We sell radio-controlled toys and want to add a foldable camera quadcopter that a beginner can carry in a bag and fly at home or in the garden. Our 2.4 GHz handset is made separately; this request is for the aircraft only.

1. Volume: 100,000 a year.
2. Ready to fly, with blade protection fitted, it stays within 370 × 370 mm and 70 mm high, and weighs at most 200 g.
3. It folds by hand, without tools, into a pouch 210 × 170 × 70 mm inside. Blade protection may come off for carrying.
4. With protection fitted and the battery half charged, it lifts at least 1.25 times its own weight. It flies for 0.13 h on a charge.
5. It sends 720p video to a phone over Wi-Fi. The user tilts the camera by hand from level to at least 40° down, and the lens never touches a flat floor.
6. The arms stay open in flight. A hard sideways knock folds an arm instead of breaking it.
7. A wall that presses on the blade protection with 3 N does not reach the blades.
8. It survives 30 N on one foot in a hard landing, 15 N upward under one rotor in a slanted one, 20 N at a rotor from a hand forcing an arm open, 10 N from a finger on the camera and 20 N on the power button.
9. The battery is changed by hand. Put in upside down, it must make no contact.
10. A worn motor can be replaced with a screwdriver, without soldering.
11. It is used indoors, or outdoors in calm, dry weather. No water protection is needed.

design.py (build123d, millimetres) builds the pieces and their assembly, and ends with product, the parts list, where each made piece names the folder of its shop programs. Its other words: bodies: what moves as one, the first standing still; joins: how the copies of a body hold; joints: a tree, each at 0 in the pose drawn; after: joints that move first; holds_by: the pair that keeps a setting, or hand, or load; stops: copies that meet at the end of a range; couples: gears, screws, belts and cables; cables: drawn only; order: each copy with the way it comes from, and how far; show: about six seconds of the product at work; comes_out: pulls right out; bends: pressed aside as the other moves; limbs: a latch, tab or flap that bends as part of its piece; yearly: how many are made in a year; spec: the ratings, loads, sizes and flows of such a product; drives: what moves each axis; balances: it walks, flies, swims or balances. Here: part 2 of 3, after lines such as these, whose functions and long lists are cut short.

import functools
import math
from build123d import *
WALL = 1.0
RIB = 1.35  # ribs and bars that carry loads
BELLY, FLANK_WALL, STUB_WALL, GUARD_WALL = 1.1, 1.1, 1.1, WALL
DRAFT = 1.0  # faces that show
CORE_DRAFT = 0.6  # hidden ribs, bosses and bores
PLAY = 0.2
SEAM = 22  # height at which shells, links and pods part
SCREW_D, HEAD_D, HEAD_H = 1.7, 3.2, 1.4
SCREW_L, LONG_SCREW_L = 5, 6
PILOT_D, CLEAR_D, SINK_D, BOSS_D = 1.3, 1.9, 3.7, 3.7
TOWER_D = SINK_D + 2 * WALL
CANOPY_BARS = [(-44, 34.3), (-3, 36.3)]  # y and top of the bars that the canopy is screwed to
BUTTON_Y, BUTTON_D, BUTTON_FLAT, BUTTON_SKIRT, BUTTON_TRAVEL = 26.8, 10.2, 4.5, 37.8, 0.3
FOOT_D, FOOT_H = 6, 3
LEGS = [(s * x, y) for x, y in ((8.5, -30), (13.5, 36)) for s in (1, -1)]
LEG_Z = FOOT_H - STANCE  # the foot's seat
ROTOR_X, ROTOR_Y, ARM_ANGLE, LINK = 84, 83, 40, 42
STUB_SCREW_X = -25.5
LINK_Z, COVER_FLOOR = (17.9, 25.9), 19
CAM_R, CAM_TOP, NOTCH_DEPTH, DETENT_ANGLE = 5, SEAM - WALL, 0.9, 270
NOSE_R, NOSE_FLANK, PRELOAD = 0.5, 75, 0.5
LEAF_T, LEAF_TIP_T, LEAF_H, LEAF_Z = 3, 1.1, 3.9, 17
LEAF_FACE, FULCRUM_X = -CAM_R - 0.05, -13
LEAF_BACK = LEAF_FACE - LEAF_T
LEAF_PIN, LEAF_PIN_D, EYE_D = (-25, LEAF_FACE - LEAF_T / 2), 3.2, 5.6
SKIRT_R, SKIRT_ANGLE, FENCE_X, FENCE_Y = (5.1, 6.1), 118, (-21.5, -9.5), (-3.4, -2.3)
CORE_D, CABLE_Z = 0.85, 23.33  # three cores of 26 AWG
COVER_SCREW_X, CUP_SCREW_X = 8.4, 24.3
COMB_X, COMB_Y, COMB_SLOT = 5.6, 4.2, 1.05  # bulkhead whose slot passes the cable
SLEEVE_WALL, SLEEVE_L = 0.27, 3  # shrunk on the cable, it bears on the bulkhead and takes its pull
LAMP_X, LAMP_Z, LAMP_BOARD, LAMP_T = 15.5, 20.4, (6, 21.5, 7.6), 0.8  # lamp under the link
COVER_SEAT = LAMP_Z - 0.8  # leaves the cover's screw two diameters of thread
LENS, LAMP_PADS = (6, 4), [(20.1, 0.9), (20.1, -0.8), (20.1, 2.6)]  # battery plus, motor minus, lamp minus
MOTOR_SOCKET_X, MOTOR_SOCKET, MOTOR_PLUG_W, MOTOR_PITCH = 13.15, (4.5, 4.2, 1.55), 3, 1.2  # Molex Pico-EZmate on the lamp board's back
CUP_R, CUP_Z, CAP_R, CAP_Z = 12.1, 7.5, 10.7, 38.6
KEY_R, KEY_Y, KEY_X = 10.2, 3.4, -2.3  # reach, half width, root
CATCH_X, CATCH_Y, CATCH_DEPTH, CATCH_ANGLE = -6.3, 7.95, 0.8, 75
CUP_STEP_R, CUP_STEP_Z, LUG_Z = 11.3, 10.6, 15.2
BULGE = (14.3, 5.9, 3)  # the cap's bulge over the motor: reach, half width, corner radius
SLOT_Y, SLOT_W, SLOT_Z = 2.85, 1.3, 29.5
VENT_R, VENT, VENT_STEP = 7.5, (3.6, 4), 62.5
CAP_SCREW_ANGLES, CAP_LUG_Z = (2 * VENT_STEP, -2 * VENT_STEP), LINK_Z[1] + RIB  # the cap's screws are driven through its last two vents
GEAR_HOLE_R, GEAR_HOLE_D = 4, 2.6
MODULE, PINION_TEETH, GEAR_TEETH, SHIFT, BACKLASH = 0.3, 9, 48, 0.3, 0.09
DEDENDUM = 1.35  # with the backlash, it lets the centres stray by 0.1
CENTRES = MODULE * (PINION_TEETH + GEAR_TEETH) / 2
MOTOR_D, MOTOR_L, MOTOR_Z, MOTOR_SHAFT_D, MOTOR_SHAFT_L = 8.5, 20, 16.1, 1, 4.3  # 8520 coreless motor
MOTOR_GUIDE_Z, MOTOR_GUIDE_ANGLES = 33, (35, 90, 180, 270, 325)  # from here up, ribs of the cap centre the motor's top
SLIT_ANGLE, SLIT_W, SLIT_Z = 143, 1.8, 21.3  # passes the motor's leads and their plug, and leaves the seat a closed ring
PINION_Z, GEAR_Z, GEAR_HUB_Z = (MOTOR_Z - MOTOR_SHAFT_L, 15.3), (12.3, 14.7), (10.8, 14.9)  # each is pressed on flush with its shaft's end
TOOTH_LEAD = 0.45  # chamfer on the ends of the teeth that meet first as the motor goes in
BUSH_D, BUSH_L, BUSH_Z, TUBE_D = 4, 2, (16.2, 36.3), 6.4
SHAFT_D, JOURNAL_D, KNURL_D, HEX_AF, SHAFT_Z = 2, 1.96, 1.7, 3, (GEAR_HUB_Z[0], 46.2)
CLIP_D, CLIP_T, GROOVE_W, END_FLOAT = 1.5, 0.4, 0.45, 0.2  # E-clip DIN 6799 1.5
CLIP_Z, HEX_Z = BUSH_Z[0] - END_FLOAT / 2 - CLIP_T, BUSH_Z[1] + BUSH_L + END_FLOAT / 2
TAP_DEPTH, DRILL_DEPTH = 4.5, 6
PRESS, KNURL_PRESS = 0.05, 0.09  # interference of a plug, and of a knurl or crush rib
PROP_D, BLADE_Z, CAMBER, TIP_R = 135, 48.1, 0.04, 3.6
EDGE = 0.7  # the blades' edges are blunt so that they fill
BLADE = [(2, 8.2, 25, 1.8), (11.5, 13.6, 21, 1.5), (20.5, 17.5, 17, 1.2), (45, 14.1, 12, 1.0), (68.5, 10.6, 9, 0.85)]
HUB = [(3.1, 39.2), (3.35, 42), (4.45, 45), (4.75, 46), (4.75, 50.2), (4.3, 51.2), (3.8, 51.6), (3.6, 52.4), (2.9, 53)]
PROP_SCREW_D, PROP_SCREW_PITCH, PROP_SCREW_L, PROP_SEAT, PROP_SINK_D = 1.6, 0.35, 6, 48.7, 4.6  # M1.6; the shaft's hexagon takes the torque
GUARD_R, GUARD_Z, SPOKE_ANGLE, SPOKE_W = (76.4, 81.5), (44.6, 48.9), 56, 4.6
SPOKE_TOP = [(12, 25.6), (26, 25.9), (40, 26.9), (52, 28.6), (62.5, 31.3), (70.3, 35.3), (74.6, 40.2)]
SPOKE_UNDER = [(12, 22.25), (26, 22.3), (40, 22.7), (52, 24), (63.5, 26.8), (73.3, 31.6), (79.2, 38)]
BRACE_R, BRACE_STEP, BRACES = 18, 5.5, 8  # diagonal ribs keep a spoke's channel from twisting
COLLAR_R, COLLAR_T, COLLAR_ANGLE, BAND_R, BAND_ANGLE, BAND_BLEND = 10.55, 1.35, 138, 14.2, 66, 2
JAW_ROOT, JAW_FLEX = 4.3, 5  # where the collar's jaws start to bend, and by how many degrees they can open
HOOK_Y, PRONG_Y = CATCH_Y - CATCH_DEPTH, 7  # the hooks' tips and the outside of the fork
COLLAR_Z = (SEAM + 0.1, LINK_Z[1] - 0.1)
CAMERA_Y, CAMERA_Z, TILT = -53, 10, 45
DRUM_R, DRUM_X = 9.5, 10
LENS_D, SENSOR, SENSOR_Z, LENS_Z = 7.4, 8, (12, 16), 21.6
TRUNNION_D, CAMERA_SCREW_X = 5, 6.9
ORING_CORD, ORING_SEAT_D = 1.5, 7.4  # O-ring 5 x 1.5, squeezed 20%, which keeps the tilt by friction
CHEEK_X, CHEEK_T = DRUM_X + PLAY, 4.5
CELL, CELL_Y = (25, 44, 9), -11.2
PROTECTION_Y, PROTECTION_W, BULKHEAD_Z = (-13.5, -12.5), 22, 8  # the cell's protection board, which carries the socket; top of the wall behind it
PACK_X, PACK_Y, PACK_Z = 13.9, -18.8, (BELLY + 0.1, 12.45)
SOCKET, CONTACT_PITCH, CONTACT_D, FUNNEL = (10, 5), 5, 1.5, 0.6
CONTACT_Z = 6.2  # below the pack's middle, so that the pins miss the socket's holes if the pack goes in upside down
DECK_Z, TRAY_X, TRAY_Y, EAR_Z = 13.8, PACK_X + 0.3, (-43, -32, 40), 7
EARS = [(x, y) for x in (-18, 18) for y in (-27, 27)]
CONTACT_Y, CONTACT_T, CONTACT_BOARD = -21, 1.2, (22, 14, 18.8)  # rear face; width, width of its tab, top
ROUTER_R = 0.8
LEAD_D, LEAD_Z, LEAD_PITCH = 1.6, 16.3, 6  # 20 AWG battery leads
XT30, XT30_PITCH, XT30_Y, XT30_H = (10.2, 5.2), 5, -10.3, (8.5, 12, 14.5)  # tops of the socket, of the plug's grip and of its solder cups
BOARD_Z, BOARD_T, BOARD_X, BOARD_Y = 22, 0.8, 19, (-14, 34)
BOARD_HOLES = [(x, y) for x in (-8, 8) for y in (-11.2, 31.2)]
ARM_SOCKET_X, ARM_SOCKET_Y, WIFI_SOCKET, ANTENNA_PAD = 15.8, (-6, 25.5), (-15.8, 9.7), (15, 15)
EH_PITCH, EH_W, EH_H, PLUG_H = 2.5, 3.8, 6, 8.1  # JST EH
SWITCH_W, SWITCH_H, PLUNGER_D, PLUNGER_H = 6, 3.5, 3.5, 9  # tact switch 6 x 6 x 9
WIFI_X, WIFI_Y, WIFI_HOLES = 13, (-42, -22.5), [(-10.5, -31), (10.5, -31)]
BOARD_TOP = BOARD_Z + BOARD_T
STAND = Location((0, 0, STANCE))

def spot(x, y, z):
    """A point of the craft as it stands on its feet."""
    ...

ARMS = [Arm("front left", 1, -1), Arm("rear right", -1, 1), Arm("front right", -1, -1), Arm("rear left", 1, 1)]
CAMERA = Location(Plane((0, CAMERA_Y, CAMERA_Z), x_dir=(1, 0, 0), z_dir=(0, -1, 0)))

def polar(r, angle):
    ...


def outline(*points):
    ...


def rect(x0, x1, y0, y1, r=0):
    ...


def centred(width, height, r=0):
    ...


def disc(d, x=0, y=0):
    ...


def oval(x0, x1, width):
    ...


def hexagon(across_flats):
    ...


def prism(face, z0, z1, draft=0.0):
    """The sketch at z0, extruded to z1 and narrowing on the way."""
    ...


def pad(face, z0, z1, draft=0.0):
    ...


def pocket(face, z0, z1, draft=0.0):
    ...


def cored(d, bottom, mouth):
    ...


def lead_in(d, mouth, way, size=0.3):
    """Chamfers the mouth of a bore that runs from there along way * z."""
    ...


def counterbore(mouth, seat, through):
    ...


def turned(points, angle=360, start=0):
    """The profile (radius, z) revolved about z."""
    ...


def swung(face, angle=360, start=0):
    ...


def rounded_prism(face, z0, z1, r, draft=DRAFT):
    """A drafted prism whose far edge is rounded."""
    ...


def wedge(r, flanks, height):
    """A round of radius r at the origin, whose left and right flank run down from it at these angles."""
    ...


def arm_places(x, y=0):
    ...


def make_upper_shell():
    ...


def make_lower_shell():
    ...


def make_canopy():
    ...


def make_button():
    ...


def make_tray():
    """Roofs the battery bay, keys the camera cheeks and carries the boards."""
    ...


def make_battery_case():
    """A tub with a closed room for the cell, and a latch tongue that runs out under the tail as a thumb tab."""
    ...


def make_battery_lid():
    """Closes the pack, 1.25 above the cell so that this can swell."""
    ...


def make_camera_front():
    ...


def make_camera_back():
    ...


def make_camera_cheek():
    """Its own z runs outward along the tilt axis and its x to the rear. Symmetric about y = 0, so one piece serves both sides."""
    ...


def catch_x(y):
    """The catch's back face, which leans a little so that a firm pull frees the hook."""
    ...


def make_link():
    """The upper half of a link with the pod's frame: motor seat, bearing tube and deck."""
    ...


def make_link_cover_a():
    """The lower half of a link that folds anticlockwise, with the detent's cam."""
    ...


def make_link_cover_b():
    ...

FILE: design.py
def cap_skin(depth=0.0):
    reach, half, r = BULGE
    with BuildPart() as part:
        add(rounded_prism(disc(2 * (CAP_R - depth)), LINK_Z[1], CAP_Z - depth, 1.2 - depth))
        add(rounded_prism(rect(-reach + depth, 0, -half + depth, half - depth, r - depth), LINK_Z[1], CAP_Z - depth, 1.4 - depth, 2 * DRAFT))
    return part.solid()


def cap_slots():
    """Two slots down the bulge and the window between them, where the motor's leads show."""
    with BuildPart() as part:
        for s in (1, -1):
            pad(rect(-BULGE[0] - 1, -CENTRES - 1, s * (SLOT_Y - SLOT_W / 2), s * (SLOT_Y + SLOT_W / 2)), CAP_Z + 1, SLOT_Z, CORE_DRAFT)
        pad(rect(-CENTRES - 3.2, -CENTRES - 1.1, -SLOT_Y, SLOT_Y), CAP_Z + 1, CAP_Z - WALL - 0.1)
    return part.solid()


def vent(angle, bottom):
    """A window in the cap's top, and the way under it down to this height."""
    taper = 2 * (CAP_Z - bottom) * math.tan(math.radians(CORE_DRAFT))
    ends = [centred(VENT[0] - less, VENT[1] - less, 0.5).outer_wire().moved(Location((0, 0, z))) for z, less in ((bottom, taper), (CAP_Z, 0))]
    return Solid.make_loft(ends, ruled=True).moved(Location((*polar(VENT_R, angle), 0), angle))


@functools.cache
def make_pod_cap():
    base, ceiling, can = LINK_Z[1], CAP_Z - WALL, MOTOR_D / 2 + 0.05
    with BuildPart() as part:
        add(cap_skin())
        add(cap_skin(WALL), mode=Mode.SUBTRACT)
        for angle in CAP_SCREW_ANGLES:  # a lug for a screw lies at the foot of the wall under each of these vents
            add(vent(angle, base))
            add(prism(rect(VENT_R, CAP_R, -1.45, 1.45), ceiling + 0.3, base, CORE_DRAFT).rotate(Axis.Z, angle) & cap_skin(WALL / 2))
            pocket(disc(CLEAR_D, *polar(VENT_R, angle)), base, CAP_LUG_Z)
        add([vent(k * VENT_STEP, CAP_LUG_Z) for k in range(-2, 3)], mode=Mode.SUBTRACT)
        # ribs that centre the motor's top and hold it down, and two that hold the guard's fork down
        guide = turned([(can + 0.5, MOTOR_GUIDE_Z), (can + 0.5 + WALL, MOTOR_GUIDE_Z), (can + 0.5 + WALL, ceiling), (can, ceiling), (can, MOTOR_GUIDE_Z + 1)], 14, -7)
        add([guide.moved(Location((-CENTRES, 0, 0), angle)) & cap_skin(WALL / 2) for angle in MOTOR_GUIDE_ANGLES])
        pad(rect(-CENTRES + 2.6, -CENTRES + can + 0.2, -0.6, 0.6), MOTOR_Z + MOTOR_L + 0.05, ceiling)
        for s in (1, -1):
            add(prism(rect(-RIB / 2, RIB / 2, s * (PRONG_Y - 1.2), s * CAP_R), ceiling + 0.3, base, CORE_DRAFT) & cap_skin(WALL / 2))
        add(cap_slots(), mode=Mode.SUBTRACT)
        cored(TUBE_D + 0.12, CAP_Z, base)
    return part.part


def cup_skin(depth=0.0):
    with BuildSketch() as profile:
        Polygon((0, CUP_Z + depth), (CUP_STEP_R - 0.2 - depth, CUP_Z + depth), (CUP_STEP_R - depth, CUP_STEP_Z + depth / 3), (CUP_R - 0.15 - depth, CUP_STEP_Z + 0.8 + depth / 3),
                (CUP_R - depth, SEAM), (0, SEAM), align=None)
        fillet(profile.vertices().group_by(Axis.Y)[0].sort_by(Axis.X)[-1], 1.9 - depth)
    return swung(profile.face())


def cup_notch():
    """Where the motor's seat passes the cup's rim."""
    return prism(outline((0, 0), polar(2 * CUP_R, 150), polar(2 * CUP_R, 210)), SEAM, LINK_Z[0], CORE_DRAFT)


@functools.cache
def make_pod_cup():
    """Closes the gear room. Its lug lies under the link's cover."""
    lug, top = CUP_SCREW_X - LINK, LINK_Z[0]
    with BuildPart() as part:
        add(cup_skin())
        add(rounded_prism(disc(MOTOR_D + 0.5 + 2 * WALL, -CENTRES), top, MOTOR_Z - 0.4 - WALL, 0.8))
        add(rounded_prism(oval(lug - TOWER_D / 2 - 0.2, -CENTRES, TOWER_D + 0.4), top, LUG_Z, 0.6))
        add(cup_skin(WALL), mode=Mode.SUBTRACT)
        with Locations((-CENTRES, 0)):
            cored(MOTOR_D + 0.5, MOTOR_Z - 0.4, top)
        add(cup_notch(), mode=Mode.SUBTRACT)
        with Locations((lug, 0)):
            counterbore(LUG_Z - 1, top - WALL, top)
        # a rib under the link's spigot takes a slanted landing on the far side from the lug
        add(prism(rect(KEY_R - WALL, CUP_R + 1, -0.8, 0.8), CUP_Z, SEAM - WALL, CORE_DRAFT) & cup_skin(WALL / 2))
    return part.part


@functools.cache
def make_lamp_lens():
    with BuildPart() as part:
        pad(centred(*LENS, 1), LINK_Z[0], COVER_FLOOR)
        pad(centred(LENS[0] + 1.6, LENS[1] + 1.8, 1), COVER_FLOOR, LAMP_Z)
        pocket(centred(LENS[0] - 0.6, LENS[1] - 0.4, 0.5), COVER_FLOOR + 0.2, LAMP_Z)
    return part.part


@functools.cache
def make_detent_leaf():
    """Drawn as moulded, so its nose reaches into the cam by the preload. Turned over, it serves the other hand."""
    nose = NOTCH_DEPTH + PRELOAD - CAM_R - NOSE_R
    with BuildPart() as part:
        with BuildSketch():
            add(outline((LEAF_PIN[0], LEAF_BACK), (FULCRUM_X, LEAF_BACK), (NOSE_R, LEAF_FACE - LEAF_TIP_T), (1, LEAF_FACE), (LEAF_PIN[0], LEAF_FACE)))
            add(wedge(NOSE_R, (NOSE_FLANK, NOSE_FLANK), nose - LEAF_FACE).moved(Location((0, nose))))
            with Locations(LEAF_PIN):
                Circle(EYE_D / 2)
                Circle(LEAF_PIN_D / 2 + 0.03, mode=Mode.SUBTRACT)
        extrude(amount=LEAF_H / 2, both=True)
        with Locations(LEAF_PIN):
            for way in (1, -1):
                lead_in(LEAF_PIN_D + 0.06, -way * LEAF_H / 2, way)
    return part.part


def gear_plan(teeth, shift, backlash):
    """Involute teeth, 20 degrees, with one tooth on +x."""
    pitch, pressure = MODULE * teeth / 2, math.radians(20)
    base, tip, root = pitch * math.cos(pressure), pitch + MODULE * (1 + shift), pitch - MODULE * (DEDENDUM - shift)
    involute = lambda r: math.tan(a := math.acos(min(base / r, 1))) - a
    half = lambda r: math.degrees((MODULE * (math.pi / 2 + 2 * shift * math.tan(pressure)) - backlash) / (2 * pitch) + involute(pitch) - involute(r))
    start, step, edges = max(base, root), 360 / teeth, []
    for k in range(teeth):
        at = lambda r, side: polar(r, k * step + side * half(r))
        edges += [Edge.make_three_point_arc(*[at(r, side) for r in (start, (start + tip) / 2, tip)]) for side in (-1, 1)]
        edges += [Edge.make_line(at(root, side), at(start, side)) for side in (-1, 1) if start > root]
        edges += [Edge.make_three_point_arc(at(tip, -1), at(tip, 0), at(tip, 1))]
        edges += [Edge.make_three_point_arc(at(root, 1), polar(root, (k + 0.5) * step), polar(root, (k + 1) * step - half(root)))]
    return Face(Wire.combine(edges)[0])


def tooth_lead(teeth, shift, end, way):
    """Chamfers the ends of teeth that run from there along way * z."""
    root, tip = (MODULE * (teeth / 2 + shift + height) for height in (0.1 - DEDENDUM, 1.2))
    add(turned([(root, end), (tip, end), (tip, end + way * TOOTH_LEAD)]), mode=Mode.SUBTRACT)


@functools.cache
def make_pinion():
    with BuildPart() as part:
        pad(gear_plan(PINION_TEETH, SHIFT, 0), *PINION_Z)
        tooth_lead(PINION_TEETH, SHIFT, PINION_Z[0], 1)
        pocket(disc(MOTOR_SHAFT_D - KNURL_PRESS), *PINION_Z)
        lead_in(MOTOR_SHAFT_D - KNURL_PRESS, PINION_Z[1], -1, 0.1)
    return part.part


@functools.cache
def make_gear():
    """Rim, pierced web and hub."""
    rim, hub, web = MODULE * (GEAR_TEETH - 2 * (DEDENDUM + SHIFT)) - 2 * WALL, KNURL_D + 2.2, 1
    middle = sum(GEAR_Z) / 2
    with BuildPart() as part:
        pad(gear_plan(GEAR_TEETH, -SHIFT, BACKLASH).rotate(Axis.Z, 180 / GEAR_TEETH), *GEAR_Z)
        tooth_lead(GEAR_TEETH, -SHIFT, GEAR_Z[1], -1)
        pocket(disc(rim), GEAR_Z[0], middle - web / 2)
        pocket(disc(rim), middle + web / 2, GEAR_Z[1])
        with PolarLocations(GEAR_HOLE_R, 6, 30):
            pocket(disc(GEAR_HOLE_D), *GEAR_Z)
        pad(disc(hub), *GEAR_HUB_Z)
        pocket(disc(KNURL_D - KNURL_PRESS), *GEAR_HUB_Z)
        lead_in(KNURL_D - KNURL_PRESS, GEAR_HUB_Z[1], -1, 0.08)
    return part.part


@functools.cache
def make_rotor_shaft():
    """Knurled end for the gear, groove for the clip, journal, and a tapped hexagon head that keys the propeller."""
    r, knurl = JOURNAL_D / 2, KNURL_D / 2
    with BuildPart() as part:
        add(turned([(0, SHAFT_Z[0]), (knurl - 0.2, SHAFT_Z[0]), (knurl, SHAFT_Z[0] + 0.3), (knurl, GEAR_HUB_Z[1]), (r, GEAR_HUB_Z[1]), (r, CLIP_Z), (CLIP_D / 2, CLIP_Z),
                    (CLIP_D / 2, CLIP_Z + GROOVE_W), (r, CLIP_Z + GROOVE_W), (r, HEX_Z), (0, HEX_Z)]))
        pad(hexagon(HEX_AF), HEX_Z, SHAFT_Z[1])
        add(turned([(0, SHAFT_Z[0] - 1), (HEX_AF, SHAFT_Z[0] - 1), (HEX_AF, SHAFT_Z[1] - HEX_AF / 2 - 0.1), (HEX_AF / 2 - 0.1, SHAFT_Z[1]), (0, SHAFT_Z[1])]), mode=Mode.INTERSECT)
        top, core = SHAFT_Z[1], (PROP_SCREW_D - PROP_SCREW_PITCH) / 2  # M1.6, 4.5 deep
        add(turned([(0, top), (PROP_SCREW_D / 2, top), (PROP_SCREW_D / 2, top - TAP_DEPTH), (core, top - TAP_DEPTH), (core, top - DRILL_DEPTH + 0.6 * core), (0, top - DRILL_DEPTH)]), mode=Mode.SUBTRACT)
    return part.part


# ---------------------------------------------------------------- propeller and guard
def blade_stations(count=15):
    """Evenly spaced rows of the blade table."""
    for k in range(count):
        r = BLADE[0][0] + (BLADE[-1][0] - BLADE[0][0]) * k / (count - 1)
        a, b = next((a, b) for a, b in zip(BLADE, BLADE[1:]) if r <= b[0] + 1e-9)
        yield tuple(u + (v - u) * (r - a[0]) / (b[0] - a[0]) for u, v in zip(a, b))


def camber_line(r, chord, pitch):
    """Leading edge, crest and trailing edge of a blade that lies along +x and turns clockwise."""
    rise = chord / 2 * math.tan(math.radians(pitch))
    return Vector(r, -chord / 2, BLADE_Z + rise), Vector(r, 0, BLADE_Z + CAMBER * chord), Vector(r, chord / 2, BLADE_Z - rise)


def blade():
    sections = []
    for r, chord, pitch, thickness in blade_stations():
        lead, crest, trail = camber_line(r, chord, pitch)
        land, bulge = Vector(0, 0, EDGE / 2), Vector(0, 0, thickness / 2)
        sections.append(Wire([Edge.make_three_point_arc(lead + land, crest + bulge, trail + land), Edge.make_line(trail + land, trail - land),
                              Edge.make_three_point_arc(trail - land, crest - bulge, lead - land), Edge.make_line(lead - land, lead + land)]))
    tip, wide = PROP_D / 2, BLADE[-1][1] / 2 + 0.8
    corners = prism(rect(tip - TIP_R, tip + 5, -9, 9), BLADE_Z - 5, BLADE_Z + 5) - prism(rect(0, tip, -wide, wide, TIP_R), BLADE_Z - 5, BLADE_Z + 5)
    return Solid.make_loft(sections) - corners


@functools.cache
def make_propeller_a():
    """Turns clockwise, seen from above."""
    bottom, top = HUB[0][1], HUB[-1][1]
    with BuildPart() as part:
        with BuildSketch(Plane.XZ):
            with BuildLine():
                Polyline(HUB[-1], (0, top), (0, bottom), HUB[0])
                Spline(*HUB[:4])
                Line(*HUB[3:5])
                ThreePointArc(*HUB[4:7])
                ThreePointArc(*HUB[6:9])
            make_face()
        revolve(axis=Axis.Z)
        with PolarLocations(0, 2):
            add(blade())
        cored(PROP_SINK_D, PROP_SEAT, top)
        pocket(disc(PROP_SCREW_D + PLAY), SHAFT_Z[1], PROP_SEAT)
        pocket(hexagon(HEX_AF + PLAY), bottom, SHAFT_Z[1], CORE_DRAFT)
        lead_in(HEX_AF + 0.5, bottom, 1)
    return part.part


@functools.cache
def make_propeller_b():
    with BuildPart() as part:
        add(mirror(make_propeller_a(), Plane.XZ, mode=Mode.PRIVATE))
    return part.part


def spoke_curve(points, end, shift=0.0):
    """A spoke's upper or lower edge up to the rim; shift moves it out and down."""
    curve = Edge.make_spline([*points, end], tangents=[(1, 0), polar(1, 80)])
    return Edge.make_spline([curve.position_at(k / 9) + curve.tangent_at(k / 9).rotate(Axis.Z, -90) * shift for k in range(10)]) if shift else curve


def spoke_slab(width):
    """The room between a spoke's two drafted sides."""
    return prism(rect(KEY_R - 3, GUARD_R[1] + 6, -width / 2, width / 2), COLLAR_Z[0] - 1, GUARD_Z[1] + 1, CORE_DRAFT)


def rim_section(inset=0.0):
    (r0, r1), (z0, z1), lean = GUARD_R, GUARD_Z, 0.1
    with BuildSketch() as sketch:
        Polygon((r0 + inset, z0), (r1 - inset, z0), (r1 - inset - lean, z1 - inset), (r0 + inset + lean, z1 - inset), align=None)
        fillet(sketch.vertices().group_by(Axis.Y)[-1], 1.3 - inset)
    return sketch.face()


def spoke_channel(wall):
    """The channel under a spoke, which runs up into the rim's."""
    crest = spoke_curve(SPOKE_TOP, (GUARD_R[0], GUARD_Z[0]), wall)
    a, b, low = crest @ 0, crest @ 1, COLLAR_Z[0] - 1
    (r0, r1), z = GUARD_R, GUARD_Z[0]
    rest = Wire.make_polygon([b, (r0 + wall + 0.3, z + 0.5), (r1 - wall - 0.6, z + 0.5), (r1 - wall - 0.3, z), (r1 + 2, z), (r1 + 2, low), (a.X, low), a], close=False)
    with BuildSketch() as section:
        add([Face(Wire([crest, *rest.edges()])), rim_section(wall)])
    return Solid.extrude(Plane.XZ.offset(-SPOKE_W) * section.face(), (0, -2 * SPOKE_W, 0)) & spoke_slab(SPOKE_W - 2 * wall)


def fan(r, angle):
    """A disc of this radius, cut to this angle on each side of +x."""
    return disc(2 * r) & outline((0, 0), *[polar(2 * r, angle * k / 2) for k in range(-2, 3)])


def collar_plan():
    """The band, blended into two springy jaws. Inside them, a stiff fork takes the pod's key and two hooks take its catches."""
    outer, slot, tip = COLLAR_R + COLLAR_T, KEY_Y + 0.08, KEY_X + PLAY
    with BuildSketch() as sketch:
        add([fan(outer, COLLAR_ANGLE), fan(BAND_R, BAND_ANGLE)])
        fillet(sketch.vertices().sort_by_distance(polar(outer, BAND_ANGLE))[:1] + sketch.vertices().sort_by_distance(polar(outer, -BAND_ANGLE))[:1], BAND_BLEND)
        add(disc(2 * COLLAR_R) & rect(-outer, JAW_ROOT, -outer, outer), mode=Mode.SUBTRACT)
        add(disc(2 * KEY_R + PLAY) & rect(0, outer, -slot, slot), mode=Mode.SUBTRACT)
        for s in (1, -1):
            prong = [(JAW_ROOT, slot), (tip + 1, slot), (tip, slot + 0.5), (tip, PRONG_Y - 1.2), (tip + 3, PRONG_Y), (JAW_ROOT, PRONG_Y)]
            root, end = CATCH_Y + 0.8, polar(outer, COLLAR_ANGLE)
            hook = [(catch_x(root) - 0.03, root), (catch_x(HOOK_Y) - 0.03, HOOK_Y), (polar(COLLAR_R, COLLAR_ANGLE)[0] - 0.1, HOOK_Y), (end[0] + 0.4, end[1] - 0.36), (end[0] + 0.8, end[1] + 0.3)]
            add([outline(*[(x, s * y) for x, y in points]) for points in (prong, hook)])
        fillet([v for v in sketch.vertices() if abs(v.X - JAW_ROOT) < 0.01 and PRONG_Y - 0.1 < abs(v.Y) < COLLAR_R], 0.7)
    return sketch.face()


def braces():
    """The diagonal ribs in a spoke that lies along +x."""
    rib = prism(centred(1.5 * SPOKE_W, GUARD_WALL + 0.2), SPOKE_TOP[-2][1], COLLAR_Z[0] - 1, CORE_DRAFT)
    return [rib.moved(Location((BRACE_R + k * BRACE_STEP, 0, 0), 45 * (-1) ** k)) for k in range(BRACES)]


@functools.cache
def make_guard():
    """A rim and two spokes, all channels that open downward, on a collar that clips round the pod."""
    (r0, r1), (z0, z1), (low, high) = GUARD_R, GUARD_Z, COLLAR_Z
    with BuildSketch() as side:
        with BuildLine():
            add([spoke_curve(SPOKE_TOP, (r0, z0)), spoke_curve(SPOKE_UNDER, (r1, z0))])
            Line(SPOKE_TOP[0], SPOKE_UNDER[0])
            Line((r0, z0), (r1, z0))
        make_face()
    with BuildPart() as spoke:
        add(swung(side.face(), 30, -15) & spoke_slab(SPOKE_W))
        fillet(spoke.edges().filter_by(lambda edge: edge.length > r0 / 2).sort_by(SortBy.LENGTH)[:2], 0.7)
    with BuildPart() as collar:
        pad(collar_plan(), low, high)
        draft(collar.faces().sort_by(Axis.Z)[1:-1], Plane.XY.offset(low), CORE_DRAFT)
    with BuildPart() as part:
        add(swung(rim_section(), 2 * SPOKE_ANGLE + 10, -SPOKE_ANGLE - 5) & guard_sector(0))
        with PolarLocations(0, 2, -SPOKE_ANGLE, 2 * SPOKE_ANGLE, endpoint=True):
            add(spoke.part)
        add(collar.part)
        add(guard_channels(GUARD_WALL, braces()), mode=Mode.SUBTRACT)
    return part.part


def guard_sector(inset):
    """The room between the outer sides of the two spokes."""
    reach, half = GUARD_R[1] + 6, SPOKE_W / 2 - inset
    corner = Vector(reach, half).rotate(Axis.Z, SPOKE_ANGLE)
    apex = -half / math.sin(math.radians(SPOKE_ANGLE))
    return prism(outline((apex, 0), (corner.X, -corner.Y), (reach, -corner.Y), (reach, corner.Y), (corner.X, corner.Y)), COLLAR_Z[0] - 1, GUARD_Z[1] + 1, CORE_DRAFT)


def guard_channels(wall, ribs=()):
    low, high = COLLAR_Z
    pockets = (spoke_channel(wall) - ribs if ribs else spoke_channel(wall)).solids()
    spokes = [solid.rotate(Axis.Z, s * SPOKE_ANGLE) for solid in pockets for s in (1, -1)]
    rim = swung(rim_section(wall), 2 * SPOKE_ANGLE, -SPOKE_ANGLE) & guard_sector(SPOKE_W + wall - GUARD_WALL + 0.3)
    inset = wall + 0.3  # the band is cored on each side of the fork's slot
    band = fan(BAND_R - inset, SPOKE_ANGLE - 12)
    return [*spokes, rim, *[prism(band & rect(JAW_ROOT + inset + 0.5, BAND_R, s * (KEY_Y + inset), s * BAND_R), low, high - inset) for s in (1, -1)]]


# ---------------------------------------------------------------- boards
def bare_board(face, thickness, holes=()):
    with BuildPart() as part:
        pad(face, 0, thickness)
        for x, y in holes:
            pocket(disc(CLEAR_D + 0.1, x, y), 0, thickness)
    return part.part


def make_flight_board():
    return bare_board(rect(-BOARD_X, BOARD_X, *BOARD_Y, 1), BOARD_T, BOARD_HOLES)


def contact_outline():
    """The contact board stands upright: its own y is the height, and a tab rises through the tray."""
    width, tab, top = CONTACT_BOARD
    half = [(width / 2, BELLY), (width / 2, DECK_Z - 0.1), (tab / 2, DECK_Z - 0.1), (tab / 2, top)]
    return half + [(-x, y) for x, y in reversed(half)]


def make_contact_board():
    with BuildSketch() as sketch:
        add(outline(*contact_outline()))
        fillet(sketch.vertices(), ROUTER_R)
    return bare_board(sketch.face(), CONTACT_T)


def make_front_lamp_board():
    start, end, width = LAMP_BOARD
    return bare_board(rect(start, end, -width / 2, width / 2, 1), LAMP_T, [(COVER_SCREW_X, 0)])


def make_rear_lamp_board():
    """The same bare board, with a red lamp in place of the green."""
    return make_front_lamp_board()


# ---------------------------------------------------------------- bought parts
def cross_recess(top):
    for face in (centred(1.8, 0.4), centred(0.4, 1.8)):
        pocket(face, top, top - 0.8)


def make_screw(length=SCREW_L):
    r = SCREW_D / 2
    with BuildPart() as part:
        add(turned([(0, -length), (0.15, -length), (r, 1.36 - length), (r, 0), (HEAD_D / 2, 0), (HEAD_D / 2, 0.8), (1.1, HEAD_H), (0, HEAD_H)]))
        cross_recess(HEAD_H)
    return part.part


def make_long_screw():
    return make_screw(LONG_SCREW_L)


def make_propeller_screw():
    r, length = PROP_SCREW_D / 2, PROP_SCREW_L
    with BuildPart() as part:
        add(turned([(0, -length), (r - 0.2, -length), (r, 0.2 - length), (r, 0), (HEAD_D / 2, 0), (HEAD_D / 2, 0.6), (1, 1.3), (0, 1.3)]))
        cross_recess(1.3)
    return part.part


def make_motor():
    with BuildPart() as part:
        pad(disc(MOTOR_D), MOTOR_Z, MOTOR_Z + MOTOR_L)
        chamfer(part.edges().filter_by(GeomType.CIRCLE), 0.3)
        pad(disc(3), MOTOR_Z - 0.4, MOTOR_Z)
        pocket(disc(MOTOR_SHAFT_D + 0.04), MOTOR_Z - 0.4, MOTOR_Z + MOTOR_L - 2)
    return part.part


def make_motor_shaft():
    with BuildPart() as part:
        pad(disc(MOTOR_SHAFT_D), MOTOR_Z - MOTOR_SHAFT_L, MOTOR_Z + MOTOR_L - 2.1)
        chamfer(part.edges().filter_by(GeomType.CIRCLE), 0.1)
    return part.part


def make_bush():
    with BuildPart() as part:
        pad(disc(BUSH_D), 0, BUSH_L)
        chamfer(part.edges().filter_by(GeomType.CIRCLE), 0.2)
        pocket(disc(SHAFT_D), 0, BUSH_L)
    return part.part


def make_clip():
    with BuildPart() as part:
        pad(disc(4), 0, CLIP_T)
        pocket(disc(CLIP_D), 0, CLIP_T)
        pocket(outline((0, -0.64), (-0.6, -0.64), (-2.2, -1.1), (-2.2, 1.1), (-0.6, 0.64), (0, 0.64)), 0, CLIP_T)
    return part.part


def make_cable_sleeve():
    with BuildPart() as part:
        half = 1.5 * CORE_D + SLEEVE_WALL
        pad(oval(-half, half, CORE_D + 2 * SLEEVE_WALL), 0, SLEEVE_L)
        pocket(oval(SLEEVE_WALL - half, half - SLEEVE_WALL, CORE_D), 0, SLEEVE_L)
    return part.part


def make_foot():
    with BuildPart() as part:
        add(turned([(0, 0), (FOOT_D / 2, 0), (FOOT_D / 2 - 0.55, -FOOT_H), (0, -FOOT_H)]))
    return part.part


def make_o_ring():
    with BuildPart() as part:
        Torus((TRUNNION_D + ORING_CORD) / 2, ORING_CORD / 2)
    return part.part


def make_camera_module():
    with BuildPart() as part:
        pad(centred(SENSOR, SENSOR), *SENSOR_Z)
        pad(disc(LENS_D), SENSOR_Z[1], LENS_Z)
        add(turned([(0, LENS_Z), (3, LENS_Z), (1.4, LENS_Z - 0.9), (0, LENS_Z - 0.5)]), mode=Mode.SUBTRACT)
    return part.part


def make_wifi_board():
    front, rear = WIFI_Y
    with BuildPart() as part:
        add(bare_board(rect(-WIFI_X, WIFI_X, front, rear, 1), BOARD_T, WIFI_HOLES))
        pad(rect(-6, 6, front + 0.5, front + 4), BOARD_T, BOARD_T + 1.6)  # ribbon connector
        pad(rect(-7, 0, front + 6, front + 13), BOARD_T, BOARD_T + 0.9)  # video processor
        pad(rect(2, 7, front + 7, front + 12), BOARD_T, BOARD_T + 0.9)  # radio
        pad(rect(-2, 3, front + 14.5, front + 18.5), BOARD_T, BOARD_T + 1.5)  # flash memory
    return part.part

def make_cell():
    width, length, height = CELL
    floor = PACK_Z[0] + WALL
    with BuildPart() as part:
        pad(rect(-width / 2, width / 2, CELL_Y, CELL_Y + length), floor, floor + height)
        fillet(part.edges().filter_by(Axis.Y), 2)
        for s in (1, -1):  # the pouch's two tabs
            pad(rect(s * 3, s * 7, PROTECTION_Y[1], CELL_Y), BULKHEAD_Z + 0.5, BULKHEAD_Z + 0.9)
        pad(rect(-PROTECTION_W / 2, PROTECTION_W / 2, *PROTECTION_Y), floor, floor + height - 1)
        pad(rect(-SOCKET[0] / 2, SOCKET[0] / 2, PACK_Y, PROTECTION_Y[0]), CONTACT_Z - SOCKET[1] / 2, CONTACT_Z + SOCKET[1] / 2)
        with Locations([Location(Plane((s * CONTACT_PITCH / 2, PACK_Y, CONTACT_Z), z_dir=(0, 1, 0))) for s in (1, -1)]):
            pocket(disc(CONTACT_D), 0, 5)
            lead_in(CONTACT_D, 0, 1, FUNNEL)
    return part.part


def make_battery_plug():
    with BuildPart() as part:
        pad(centred(*SOCKET), 0, PACK_Y - CONTACT_Y - 0.3)
        with Locations([(s * CONTACT_PITCH / 2, 0) for s in (1, -1)]):
            pad(disc(CONTACT_D), 0, PACK_Y - CONTACT_Y + 4.5)
        chamfer(part.edges().group_by(Axis.Z)[-1], 0.4)
    return part.part


def xt30_plan(inset=0.0):
    """Its two cut corners key it."""
    x, y = (size / 2 - inset for size in XT30)
    return outline((x, -y), (x, y), (1.3 - x, y), (-x, y - 1.3), (-x, 1.3 - y), (1.3 - x, -y))


def make_power_socket():
    with BuildPart() as part:
        pad(xt30_plan(), 0, XT30_H[0])
        pocket(xt30_plan(0.6), 2.5, XT30_H[0])
        with GridLocations(XT30_PITCH, 0, 2, 1):
            pad(disc(2), 2.5, XT30_H[0] - 1)
    return part.part


def make_power_plug():
    with BuildPart() as part:
        pad(xt30_plan(0.6 - PRESS / 2), 2.5, XT30_H[0])
        pad(xt30_plan(), XT30_H[0], XT30_H[1])
        with GridLocations(XT30_PITCH, 0, 2, 1):
            pocket(disc(2), 2.5, XT30_H[0])
            pad(disc(2.6), *XT30_H[1:])
    return part.part


def make_motor_socket():
    length, width, height = MOTOR_SOCKET
    with BuildPart() as part:
        pad(centred(length, width), 0, height)
        pocket(rect(0.6 - length / 2, length / 2 - 0.4, -MOTOR_PLUG_W / 2, MOTOR_PLUG_W / 2), 0.4, height)
        pocket(rect(0, length, -MOTOR_PITCH, MOTOR_PITCH), 0.4, height)  # way of the leads, which keys the plug
    return part.part


def make_motor_plug():
    length, _, height = MOTOR_SOCKET
    with BuildPart() as part:
        pad(rect(0.6 - length / 2, length / 2 - 0.4 + PRESS / 2, -(MOTOR_PLUG_W + PRESS) / 2, (MOTOR_PLUG_W + PRESS) / 2), 0.4, height)
        pad(rect(0, length / 2, 0.1 - MOTOR_PITCH, MOTOR_PITCH - 0.1), 0.4, height)
    return part.part


def make_switch():
    with BuildPart() as part:
        pad(centred(SWITCH_W, SWITCH_W), 0, SWITCH_H)
        pocket(disc(PLUNGER_D + 0.1), 1, SWITCH_H)
    return part.part


def make_switch_plunger():
    with BuildPart() as part:
        pad(disc(PLUNGER_D), 1 + BUTTON_TRAVEL, PLUNGER_H)
        chamfer(part.edges().group_by(Axis.Z)[-1], 0.2)
    return part.part


def make_arm_socket(ways=3):
    length = EH_PITCH * (ways + 1)
    with BuildPart() as part:
        pad(centred(EH_W, length), 0, EH_H)
        pocket(centred(EH_W - 1, length - 1), 1.7, EH_H)
        pocket(rect(0, EH_W, -1, 1), 1.7, EH_H)  # keyway
    return part.part


def make_arm_plug(ways=3):
    length = EH_PITCH * (ways + 1)
    with BuildPart() as part:
        pad(centred(EH_W - 1 + PRESS, length - 1 + PRESS), 1.7, EH_H + 0.8)
        pad(centred(EH_W - 0.5, length), EH_H + 0.8, PLUG_H)
        pad(rect(0, EH_W / 2, -0.9, 0.9), 1.7, EH_H + 0.8)  # key
    return part.part


def make_camera_socket():
    return make_arm_socket(4)


def make_camera_plug():
    return make_arm_plug(4)


# ---------------------------------------------------------------- assembly
DOWN = Location((0, 0, 0), (180, 0, 0))  # a screw that is driven from below, a board that faces down
CONTACTS = Location(Plane((0, CONTACT_Y - CONTACT_T, 0), x_dir=(-1, 0, 0), z_dir=(0, 1, 0)))
CHEEKS = [Location(Plane((s * CHEEK_X, CAMERA_Y, CAMERA_Z), x_dir=(0, 1, 0), z_dir=(s, 0, 0))) for s in (1, -1)]


def arm_socket_place(arm):
    return Location((arm.side * ARM_SOCKET_X, ARM_SOCKET_Y[arm.end > 0], BOARD_TOP), 0 if arm.side > 0 else 180)


if __name__ == "__main__":
    screw, long_screw, prop_screw, bush, clip, foot, o_ring = make_screw(), make_long_screw(), make_propeller_screw(), make_bush(), make_clip(), make_foot(), make_o_ring()
    motor, motor_shaft, socket, plug, sleeve = make_motor(), make_motor_shaft(), make_arm_socket(), make_arm_plug(), make_cable_sleeve()
    front_lamp_board, rear_lamp_board, motor_socket, motor_plug = make_front_lamp_board(), make_rear_lamp_board(), make_motor_socket(), make_motor_plug()
    assembly = Compound(children=[
        STAND * make_lower_shell(),  # Lower shell-1
        STAND * make_upper_shell(),  # Upper shell-1
        STAND * make_canopy(),  # Canopy-1
        STAND * make_button(),  # Button-1
        STAND * make_tray(),  # Tray-1
        STAND * make_battery_case(),  # Battery case-1
        STAND * make_battery_lid(),  # Battery lid-1
        STAND * make_cell(),  # Cell-1
        STAND * CONTACTS * make_contact_board(),  # Contact board-1
        STAND * CONTACTS * Location((0, CONTACT_Z, CONTACT_T)) * make_battery_plug(),  # Battery plug-1
        STAND * Location((0, 0, BOARD_Z)) * make_flight_board(),  # Flight board-1
        STAND * Location((0, 0, BOARD_Z)) * make_wifi_board(),  # Wi-Fi board-1
        STAND * Location((0, BUTTON_Y, BOARD_TOP)) * make_switch(),  # Switch-1
        STAND * Location((0, BUTTON_Y, BOARD_TOP)) * make_switch_plunger(),  # Switch plunger-1
        STAND * Location((*WIFI_SOCKET, BOARD_TOP), 180) * make_camera_socket(),  # Camera socket-1
        STAND * Location((*WIFI_SOCKET, BOARD_TOP), 180) * make_camera_plug(),  # Camera plug-1
        STAND * Location((0, XT30_Y, BOARD_TOP)) * make_power_socket(),  # Power socket-1
        STAND * Location((0, XT30_Y, BOARD_TOP)) * make_power_plug(),  # Power plug-1
        *[STAND * arm_socket_place(arm) * socket for arm in ARMS],  # Arm socket
        *[STAND * arm_socket_place(arm) * plug for arm in ARMS],  # Arm plug
        STAND * CAMERA * make_camera_front(),  # Camera front-1
        STAND * CAMERA * make_camera_back(),  # Camera back-1
        STAND * CAMERA * make_camera_module(),  # Camera module-1
        *[STAND * place * make_camera_cheek() for place in CHEEKS],  # Camera cheek
        *[STAND * place * Location((0, 0, 0.2 + ORING_CORD / 2)) * o_ring for place in CHEEKS],  # O-ring
        *[STAND * arm.elbow * Location((0, 0, LEAF_Z + LEAF_H / 2), (0 if arm.hand > 0 else 180, 0, 0)) * make_detent_leaf() for arm in ARMS],  # Detent leaf
        *[STAND * arm.elbow * make_link() for arm in ARMS],  # Link
        *[STAND * arm.elbow * make_link_cover_a() for arm in ARMS if arm.hand > 0],  # Link cover A
        *[STAND * arm.elbow * make_link_cover_b() for arm in ARMS if arm.hand < 0],  # Link cover B
        *[STAND * arm.elbow * Location((LAMP_X, 0, 0)) * make_lamp_lens() for arm in ARMS],  # Lamp lens
        *[STAND * arm.elbow * Location((0, 0, LAMP_Z + LAMP_T)) * DOWN * front_lamp_board for arm in ARMS if arm.end < 0],  # Front lamp board
        *[STAND * arm.elbow * Location((0, 0, LAMP_Z + LAMP_T)) * DOWN * rear_lamp_board for arm in ARMS if arm.end > 0],  # Rear lamp board
        *[STAND * place * Location((0, 0, LAMP_Z + LAMP_T)) * motor_socket for place in arm_places(MOTOR_SOCKET_X)],  # Motor socket
        *[STAND * place * Location((0, 0, LAMP_Z + LAMP_T)) * motor_plug for place in arm_places(MOTOR_SOCKET_X)],  # Motor plug
        *[STAND * arm.pod * make_pod_cap() for arm in ARMS],  # Pod cap
        *[STAND * arm.pod * make_pod_cup() for arm in ARMS],  # Pod cup
        *[STAND * Location((x, y, LEG_Z)) * foot for x, y in LEGS],  # Foot
        *[STAND * arm.elbow * Location((COMB_X + RIB, -arm.hand * COMB_Y, CABLE_Z), (0, 90, 0)) * sleeve for arm in ARMS],  # Cable sleeve
        *[STAND * arm.motor * motor for arm in ARMS if arm.hand > 0],  # Motor A
        *[STAND * arm.motor * motor for arm in ARMS if arm.hand < 0],  # Motor B
        *[STAND * arm.motor * motor_shaft for arm in ARMS if arm.hand > 0],  # Motor shaft A
        *[STAND * arm.motor * motor_shaft for arm in ARMS if arm.hand < 0],  # Motor shaft B
        *[STAND * arm.motor * make_pinion() for arm in ARMS],  # Pinion
        *[STAND * arm.pod * make_gear() for arm in ARMS],  # Gear
        *[STAND * arm.pod * Location((0, 0, z)) * bush for z in BUSH_Z for arm in ARMS],  # Bush
        *[STAND * arm.rotor * make_rotor_shaft() for arm in ARMS],  # Rotor shaft
        *[STAND * arm.pod * Location((0, 0, CLIP_Z)) * clip for arm in ARMS],  # Clip
        *[STAND * arm.rotor * make_propeller_a() for arm in ARMS if arm.hand > 0],  # Propeller A
        *[STAND * arm.rotor * make_propeller_b() for arm in ARMS if arm.hand < 0],  # Propeller B
        *[STAND * arm.rotor * Location((0, 0, PROP_SEAT)) * prop_screw for arm in ARMS],  # Propeller screw
        *[STAND * arm.pod * make_guard() for arm in ARMS],  # Guard
        *[STAND * place * Location((0, 0, SEAM - WALL)) * DOWN * screw for place in arm_places(0) + arm_places(STUB_SCREW_X)],  # Shell screw
        *[STAND * Location((0, y, z - RIB)) * DOWN * screw for y, z in CANOPY_BARS],  # Canopy screw
        *[STAND * Location((x, y, EAR_Z + RIB)) * screw for x, y in EARS],  # Tray screw
        *[STAND * Location((x, y, BOARD_TOP)) * screw for x, y in BOARD_HOLES + WIFI_HOLES],  # Board screw
        *[STAND * CAMERA * Location((s * CAMERA_SCREW_X, 0, -WALL)) * DOWN * screw for s in (1, -1)],  # Camera screw
        *[STAND * arm.pod * Location((*polar(VENT_R, angle), CAP_LUG_Z)) * screw for angle in CAP_SCREW_ANGLES for arm in ARMS],  # Cap screw
        *[STAND * place * Location((0, 0, COVER_SEAT)) * DOWN * screw for place in arm_places(COVER_SCREW_X)],  # Cover screw
        *[STAND * place * Location((0, 0, LINK_Z[0] - WALL)) * DOWN * long_screw for place in arm_places(CUP_SCREW_X)],  # Cup screw
    ])


# ---------------------------------------------------------------- product
BLACK = "#2c2c2e plastic"
MOULDED = {"Lower shell": "ABS", "Upper shell": "ABS", "Canopy": "ABS", "Button": "ABS", "Tray": "ABS", "Battery case": "ABS", "Battery lid": "ABS", "Camera front": "ABS",
           "Camera back": "ABS", "Camera cheek": "ABS", "Link": "ABS", "Link cover A": "ABS", "Link cover B": "ABS", "Pod cap": "ABS", "Pod cup": "ABS",
           "Propeller A": "PP", "Propeller B": "PP", "Guard": "ABS"}
# A motor hangs shaft down and its gears reverse it, so its propeller turns, seen from above, as the motor does seen at its shaft's end. Sense, plus lead and minus lead:
MOTOR_HANDS = {"A": ("clockwise", "red", "blue"), "B": ("anticlockwise", "white", "black")}
MOTORS = {kind: f"coreless brushed motor 8520, {sense} seen at the shaft, {plus} plus and {minus} minus, 3.7 V, 2.5 A, 17000 rpm/V, 0.36 ohm, knurled 1 mm shaft"
          for kind, (sense, plus, minus) in MOTOR_HANDS.items()}
SWITCH = "tact switch 6 x 6 x 9, 1.6 N"
UP, UNDER = [0, 0, 1], [0, 0, -1]
GUARD_OFF, SHOW_SPIN = 35, 2880


def made(name, material, finish=BLACK, **more):
    return {name: {"folder": name.lower().replace(" ", "_"), "material": material, "finish": finish, **more}}


def own(arm):
    """The copies that belong to one corner, by the piece's short name."""
    n = ARMS.index(arm) + 1
    kind, pair = "A" if arm.hand > 0 else "B", [a for a in ARMS if a.hand == arm.hand].index(arm) + 1
    lamp = [a for a in ARMS if a.end == arm.end].index(arm) + 1
    names = {piece: f"{piece}-{n}" for piece in ("Link", "Lamp lens", "Pod cap", "Pod cup", "Cable sleeve", "Pinion", "Gear", "Bush", "Rotor shaft", "Clip",
                                                 "Propeller screw", "Guard", "Cap screw", "Cover screw", "Cup screw", "Detent leaf", "Arm socket", "Arm plug", "Motor socket", "Motor plug")}
    return names | {"Upper bush": f"Bush-{n + 4}", "Second cap screw": f"Cap screw-{n + 4}", "Lamp board": f"{'Front' if arm.end < 0 else 'Rear'} lamp board-{lamp}",
                    **{piece: f"{piece} {kind}-{pair}" for piece in ("Link cover", "Propeller", "Motor", "Motor shaft")}}


def of(arm, *pieces):
    return [own(arm)[piece] for piece in pieces]


def every(piece):
    return [own(arm)[piece] for arm in ARMS]


def copies(piece, count):
    return [f"{piece}-{k + 1}" for k in range(count)]


def put(what, way, travel):
    return {"put": what if isinstance(what, list) else [what], "from": list(way), "travel": travel}


def outward(arm):
    return [*polar(1, arm.angle), 0]


def jaws(arm, angle=JAW_FLEX):
    return {f"{arm.name} guard jaw {n}": angle for n in (1, 2)}


def clear_to_fold(arm):
    """Before an arm folds, the guards on its side are pulled off and the neighbour's blades are turned across."""
    side = [other for other in ARMS if other.side == arm.side]
    return {f"{other.name} guard": GUARD_OFF for other in side} | {f"{other.name} rotor": 90 for other in side if other is not arm}


def parked(arm, fold):
    """The rotor's angle at which its blades lie beside their neighbours' while the arm folds."""
    return SHOW_SPIN + fold + 30 * arm.end


def arm_steps(arm):
    c = own(arm)
    return [{"group": f"{arm.name} motor", "steps": [{"put": of(arm, "Motor", "Motor shaft")}, put(c["Pinion"], UNDER, 8)]},
            {"group": f"{arm.name} cover", "steps": [{"put": [c["Link cover"]]}, put(c["Lamp lens"], UP, 8), put(c["Lamp board"], UP, 8),
                                                     put(c["Motor socket"], UP, 5), put(c["Motor plug"], UP, 5)]},
            {"group": f"{arm.name} arm", "steps": [
                {"put": [c["Link"]]}, put(c["Bush"], UNDER, 8), put(c["Upper bush"], UP, 8), put(c["Rotor shaft"], UP, 32), put(c["Clip"], outward(arm), 15), put(c["Gear"], UNDER, 8),
                put(f"@{arm.name} motor", UP, 30), put(c["Pod cap"], UP, 24), put(of(arm, "Cap screw", "Second cap screw"), UP, 25),
                put(c["Cable sleeve"], UNDER, 8), put(f"@{arm.name} cover", UNDER, 15), put(c["Cover screw"], UNDER, 15),
                put(c["Pod cup"], UNDER, 15), put(c["Cup screw"], UNDER, 18)]}]


def lead(d, colour, *stops):
    """A cable through (body, point) or (body, point, direction); without a direction it runs on smoothly."""
    points = [Vector(stop[1]) for stop in stops]
    smooth = lambda k: sum(((b - a).normalized() for a, b in zip(points[max(k - 1, 0):k + 1], points[max(k - 1, 0) + 1:k + 2])), Vector())
    ways = [(Vector(stop[2]) if len(stop) > 2 else smooth(k)).normalized() for k, stop in enumerate(stops)]
    return {"d": d, "finish": f"{colour} plastic", "through": [[stop[0], [round(v, 2) for v in p], [round(v, 3) for v in w]] for stop, p, w in zip(stops, points, ways)]}


def motor_leads(arm):
    """Two leads (28 AWG, 45 long) from the motor's top, down the cap's bulge and through the seat's slit, to the motor's own plug on the lamp board."""
    link, motor, top, cables = f"{arm.name} link", LINK - CENTRES, MOTOR_Z + MOTOR_L, []
    inward = [-v for v in outward(arm)]
    at = lambda x, y, z: arm.at(x, y * arm.hand, z)
    for s, colour in zip((-1, 1), MOTOR_HANDS["A" if arm.hand > 0 else "B"][1:]):
        (x, y), lane, z = polar(MOTOR_D / 2 + 0.45, SLIT_ANGLE - 4.8 * s), SLOT_Y + 0.4 * s, SEAM + 0.2
        cables.append(lead(0.75, colour, (link, at(motor + 1.5, y - 0.4, top + 0.4), inward), (link, at(motor + x + 2.3, y, top + 0.8), inward), (link, at(motor + x, y, top - 1.5), UNDER),
                           (link, at(motor + x, y, z + 2.4), UNDER), (link, at(motor + x - 2.4, lane, z), inward), (link, at(LAMP_PADS[0][0], lane, z), inward),
                           (link, at(MOTOR_SOCKET_X + MOTOR_SOCKET[0] / 2, s * MOTOR_PITCH / 2, z), inward)))
    return cables


def arm_leads(arm):
    """The three cores of the flat cable: from the lamp board through the sleeve, round the hub in its channel, behind the stub's fence and by a loop in the body to the arm's plug.
    The loop gives over 13 of slack, and a fold winds 9.5 round the hub."""
    link, socket, cables = f"{arm.name} link", STAND * arm_socket_place(arm), []
    inward, sideways, lane = [-v for v in outward(arm)], Vector(arm.side, 0, 0), FENCE_Y[0] - WALL
    for k, (colour, (x, y)) in enumerate(zip(("red", "black", "yellow"), LAMP_PADS)):
        z, pin, loop = CABLE_Z + (k - 1) * CORE_D, (socket * Location((0, (k - 1) * EH_PITCH, PLUG_H))).position, arm.side * (BOARD_X + 2.5 + k * WALL)
        cables.append(lead(CORE_D, colour, (link, arm.at(x, -y * arm.hand, LAMP_Z + LAMP_T), UP), (link, arm.at(x - 2.7, -y * arm.hand, CABLE_Z + 0.55), inward),
                           (link, arm.at(COMB_X + RIB + SLEEVE_L + 0.3, -COMB_Y, z), inward), (link, arm.at(COMB_X - 0.5, -COMB_Y, z), inward), (link, arm.at(0, 0.3 - COMB_Y, z), inward),
                           ("frame", arm.at(FENCE_X[1] + 2, lane, z), inward), ("frame", arm.at(FENCE_X[0], lane, z), inward), ("frame", arm.at(STUB_SCREW_X - 7, lane + 0.7, z), inward),
                           ("frame", spot(loop, arm.end * 26, 12.5), (0, -arm.end, 0)), ("frame", spot(loop, pin.Y - 7, 26)),
                           ("frame", pin + sideways * 3 + Vector(0, 0, 3), -sideways), ("frame", pin, UNDER)))
    return cables


def body_leads():
    plug, cups, tab = Vector(spot(*WIFI_SOCKET, BOARD_TOP + PLUG_H)), BOARD_TOP + XT30_H[2], CONTACT_Y + LEAD_D / 2
    bow, wifi, aerial = (XT30_Y - tab) / 2, (WIFI_X - 3, WIFI_Y[1] - 1.5), WIFI_Y[0] + 6
    return [*[lead(LEAD_D, colour, ("frame", spot(s * LEAD_PITCH / 2, tab, LEAD_Z), UP), ("frame", spot(s * LEAD_PITCH / 2, tab, cups), UP),
                   ("frame", spot(s * (LEAD_PITCH + XT30_PITCH) / 4, tab + bow, cups + bow), (0, 1, 0)), ("frame", spot(s * XT30_PITCH / 2, XT30_Y, cups), UNDER))
              for s, colour in ((1, "red"), (-1, "black"))],
            *[lead(0.6, colour, ("frame", spot(s - wifi[0], wifi[1], BOARD_TOP), UP), ("frame", spot(s - wifi[0], -12, 31.5), (0, 1, 0.1)),
                   ("frame", plug + Vector(2.5, s * EH_PITCH - 2, 3), (-1, 1, 0)), ("frame", plug + Vector(0, s * EH_PITCH, 0), UNDER))
              for s, colour in ((1.5, "red"), (0.5, "black"), (-0.5, "yellow"), (-1.5, "white"))],
            lead(0.3, "orange", ("camera", spot(0, CAMERA_Y - SENSOR_Z[0], CAMERA_Z), (0, 1, 0)), ("camera", spot(0, CAMERA_Y + DRUM_R, CAMERA_Z), (0, 1, 0)),
                 ("frame", spot(0, WIFI_Y[0] + 2.5, DECK_Z + 1), UP), ("frame", spot(0, WIFI_Y[0] - 2.5, BOARD_Z), (0, -0.2, 1)), ("frame", spot(0, WIFI_Y[0] + 0.5, BOARD_TOP + 0.8), (0, 1, 0))),
            lead(0.6, "grey", ("frame", spot(*ANTENNA_PAD, BOARD_TOP), UP), ("frame", spot(ANTENNA_PAD[0] - 4, ANTENNA_PAD[1], 34), (-1, 0, 0.6)), ("frame", spot(-6, ANTENNA_PAD[1], 37), (-1, 0, 0))),
            lead(1.1, "black", ("frame", spot(wifi[0], aerial, BOARD_TOP), UP), ("frame", spot(wifi[0], aerial - 4.5, 27.3), (0, -1, 0)), ("frame", spot(wifi[0], aerial - 25, 26), (0, -1, -0.1)))]


product = {
    "name": "Folding camera quadcopter",
    "yearly": 100000,
    "pieces": {
        **{k: v for name, material in MOULDED.items() for k, v in made(name, material).items()},
        **made("Lamp lens", "PC", "clear"), **made("Detent leaf", "acetal (POM)", flexible=True),
        **made("Pinion", "PA6", "white plastic"), **made("Gear", "acetal (POM)", "white plastic"),
        **made("Rotor shaft", "bolt steel 23MnB4", "blackened steel",
               threads=[{"male": False, "d": PROP_SCREW_D, "pitch": PROP_SCREW_PITCH, "from": [0, 0, SHAFT_Z[1]], "to": [0, 0, SHAFT_Z[1] - TAP_DEPTH]}]),
        **{k: v for name in ("Flight board", "Contact board", "Front lamp board", "Rear lamp board") for k, v in made(name, "FR4", "green plastic").items()},
        **{name: {"bought": f"TAPPING {SCREW_D}x{SCREW_L}"} for name in ("Shell screw", "Canopy screw", "Tray screw", "Board screw", "Camera screw", "Cap screw", "Cover screw")},
        "Cup screw": {"bought": f"TAPPING {SCREW_D}x{LONG_SCREW_L}"},
        "Propeller screw": {"bought": f"ISO7045 M{PROP_SCREW_D}x{PROP_SCREW_L} with nylon locking patch"},
        "Clip": {"bought": f"DIN6799 {CLIP_D}"},
        "Foot": {"bought": f"FOOT {FOOT_D}x{FOOT_H}"},
        "O-ring": {"bought": f"ORING {TRUNNION_D}x{ORING_CORD}"},
        "Bush": {"bought": "oiled sintered bronze bush 2 x 4 x 2, knurled outside", "material": "sintered bronze", "finish": "bronze", "grams": 0.13},
        **{f"Motor {kind}": {"bought": name, "material": "steel", "finish": "nickel", "grams": 4.5} for kind, name in MOTORS.items()},
        **{f"Motor shaft {kind}": {"bought": name, "material": "steel", "finish": "steel", "grams": 0.14} for kind, name in MOTORS.items()},
        "Cable sleeve": {"bought": "heat-shrink cable sleeve with adhesive, 3.2 / 1 x 3", "material": "HDPE", "finish": "black rubber", "grams": 0.02},
        "Cell": {"bought": "lithium-polymer pouch cell 902544, 3.7 V 800 mAh 25C, with 15 A protection board, thermistor and socket", "finish": "aluminium", "grams": 19},
        "Battery plug": {"bought": "battery connector, 2 pins 1.5 at 5 pitch, 15 A", "material": "PA6", "finish": "black plastic", "grams": 0.3},
        "Camera module": {"bought": "720p camera module with M7 lens and ribbon", "finish": "#101018 plastic", "grams": 0.8},
        "Wi-Fi board": {"bought": "720p Wi-Fi video transmitter module 3.7 V 0.9 W, with serial port", "finish": "green plastic", "grams": 1.8},
        "Switch": {"bought": SWITCH, "finish": "black plastic", "grams": 0.25},
        "Switch plunger": {"bought": SWITCH, "finish": "black plastic", "grams": 0.1},
        "Arm socket": {"bought": "JST B3B-EH-A socket, 3 A", "material": "PA6", "finish": "white plastic", "grams": 0.15},
        "Arm plug": {"bought": "JST EHR-3 plug, 3 A", "material": "PA6", "finish": "white plastic", "grams": 0.12},
        "Camera socket": {"bought": "JST B4B-EH-A socket, 3 A", "material": "PA6", "finish": "white plastic", "grams": 0.2},
        "Camera plug": {"bought": "JST EHR-4 plug, 3 A", "material": "PA6", "finish": "white plastic", "grams": 0.15},
        "Motor socket": {"bought": "Molex Pico-EZmate 78171-0002 socket, 3 A", "material": "PA6", "finish": "black plastic", "grams": 0.03},
        "Motor plug": {"bought": "Molex Pico-EZmate 78172-0002 plug, 3 A", "material": "PA6", "finish": "black plastic", "grams": 0.02},
        "Power socket": {"bought": "XT30UPB-M socket, 15 A", "material": "PA6", "finish": "yellow plastic", "grams": 0.7},
        "Power plug": {"bought": "XT30U-F plug, 15 A", "material": "PA6", "finish": "yellow plastic", "grams": 0.8}},
    "bodies": {
        "frame": ["Lower shell-1"],
        "camera": ["Camera front-1", "Camera back-1", "Camera module-1", *copies("Camera screw", 2)],
        "button": ["Button-1", "Switch plunger-1"],
        "battery": ["Battery case-1", "Battery lid-1", "Cell-1"],
        **{f"{arm.name} link": of(arm, "Link", "Link cover", "Lamp lens", "Lamp board", "Pod cap", "Pod cup", "Motor", "Bush", "Upper bush", "Cap screw", "Second cap screw",
                                  "Cover screw", "Cup screw", "Cable sleeve", "Motor socket", "Motor plug") for arm in ARMS},
        **{f"{arm.name} armature": of(arm, "Motor shaft", "Pinion") for arm in ARMS},
        **{f"{arm.name} propeller": of(arm, "Rotor shaft", "Gear", "Clip", "Propeller", "Propeller screw") for arm in ARMS},
        **{f"{arm.name} guard": of(arm, "Guard") for arm in ARMS}},
    # The lid is welded ultrasonically, the cell lies on double-sided tape, the feet are self-adhesive, and the plugs hold by their friction lock
    "joins": [
        ["Battery lid-1", "Battery case-1", "weld"], ["Cell-1", "Battery case-1", "glue"], ["Button-1", "Switch plunger-1", "rests"],
        ["Battery plug-1", "Contact board-1", "solder"], ["Switch-1", "Flight board-1", "solder"],
        ["Camera socket-1", "Flight board-1", "solder"], ["Camera plug-1", "Camera socket-1", "press"],
        ["Power socket-1", "Flight board-1", "solder"], ["Power plug-1", "Power socket-1", "press"], *[[foot, "Lower shell-1", "glue"] for foot in copies("Foot", 4)],
        *[join for arm in ARMS for join in (
            [*of(arm, "Motor", "Link"), "press"], [*of(arm, "Bush", "Link"), "press"], [*of(arm, "Upper bush", "Link"), "press"], [*of(arm, "Pinion", "Motor shaft"), "press"],
            [*of(arm, "Gear", "Rotor shaft"), "press"], [*of(arm, "Clip", "Rotor shaft"), "snap"],
            [*of(arm, "Motor socket", "Lamp board"), "solder"], [*of(arm, "Motor plug", "Motor socket"), "press"],
            [own(arm)["Arm socket"], "Flight board-1", "solder"], [*of(arm, "Arm plug", "Arm socket"), "press"])]],
    "joints": [
        *[joint for arm in ARMS for joint in (
            {"name": f"{arm.name} elbow", "type": "hinge", "on": "frame", "moves": f"{arm.name} link", "at": arm.at(0, 0, SEAM), "axis": [0, 0, arm.hand], "range": [0, arm.fold],
             "holds_by": of(arm, "Detent leaf", "Link cover"), "after": clear_to_fold(arm)},
            {"name": f"{arm.name} rotor", "type": "hinge", "on": f"{arm.name} link", "moves": f"{arm.name} propeller", "at": arm.at(LINK, 0, BUSH_Z[1]), "axis": [0, 0, -arm.hand]},
            {"name": f"{arm.name} motor", "type": "hinge", "on": f"{arm.name} link", "moves": f"{arm.name} armature", "at": arm.at(LINK - CENTRES, 0, MOTOR_Z + 5), "axis": [0, 0, -arm.hand]},
            {"name": f"{arm.name} guard", "type": "slide", "on": "frame", "moves": f"{arm.name} guard", "at": arm.at(LINK, 0, SEAM + 2), "axis": outward(arm), "range": [0, GUARD_OFF],
             "comes_out": True, "after": jaws(arm)})],
        {"name": "camera tilt", "type": "hinge", "on": "frame", "moves": "camera", "at": spot(0, CAMERA_Y, CAMERA_Z), "axis": [1, 0, 0], "range": [0, TILT],
         "holds_by": ["O-ring-1", "Camera front-1"]},
        # Nothing sets the button: the switch's own dome lifts it again
        {"name": "power button", "type": "slide", "on": "frame", "moves": "button", "at": spot(0, BUTTON_Y, BOARD_TOP + SWITCH_H), "axis": UNDER, "range": [0, BUTTON_TRAVEL],
         "holds_by": ["Switch plunger-1", "Switch-1"]},
        {"name": "battery", "type": "slide", "on": "frame", "moves": "battery", "at": spot(0, 0, CONTACT_Z), "axis": [0, 1, 0], "range": [0, 85], "comes_out": True,
         "after": {"battery latch": 6}}],
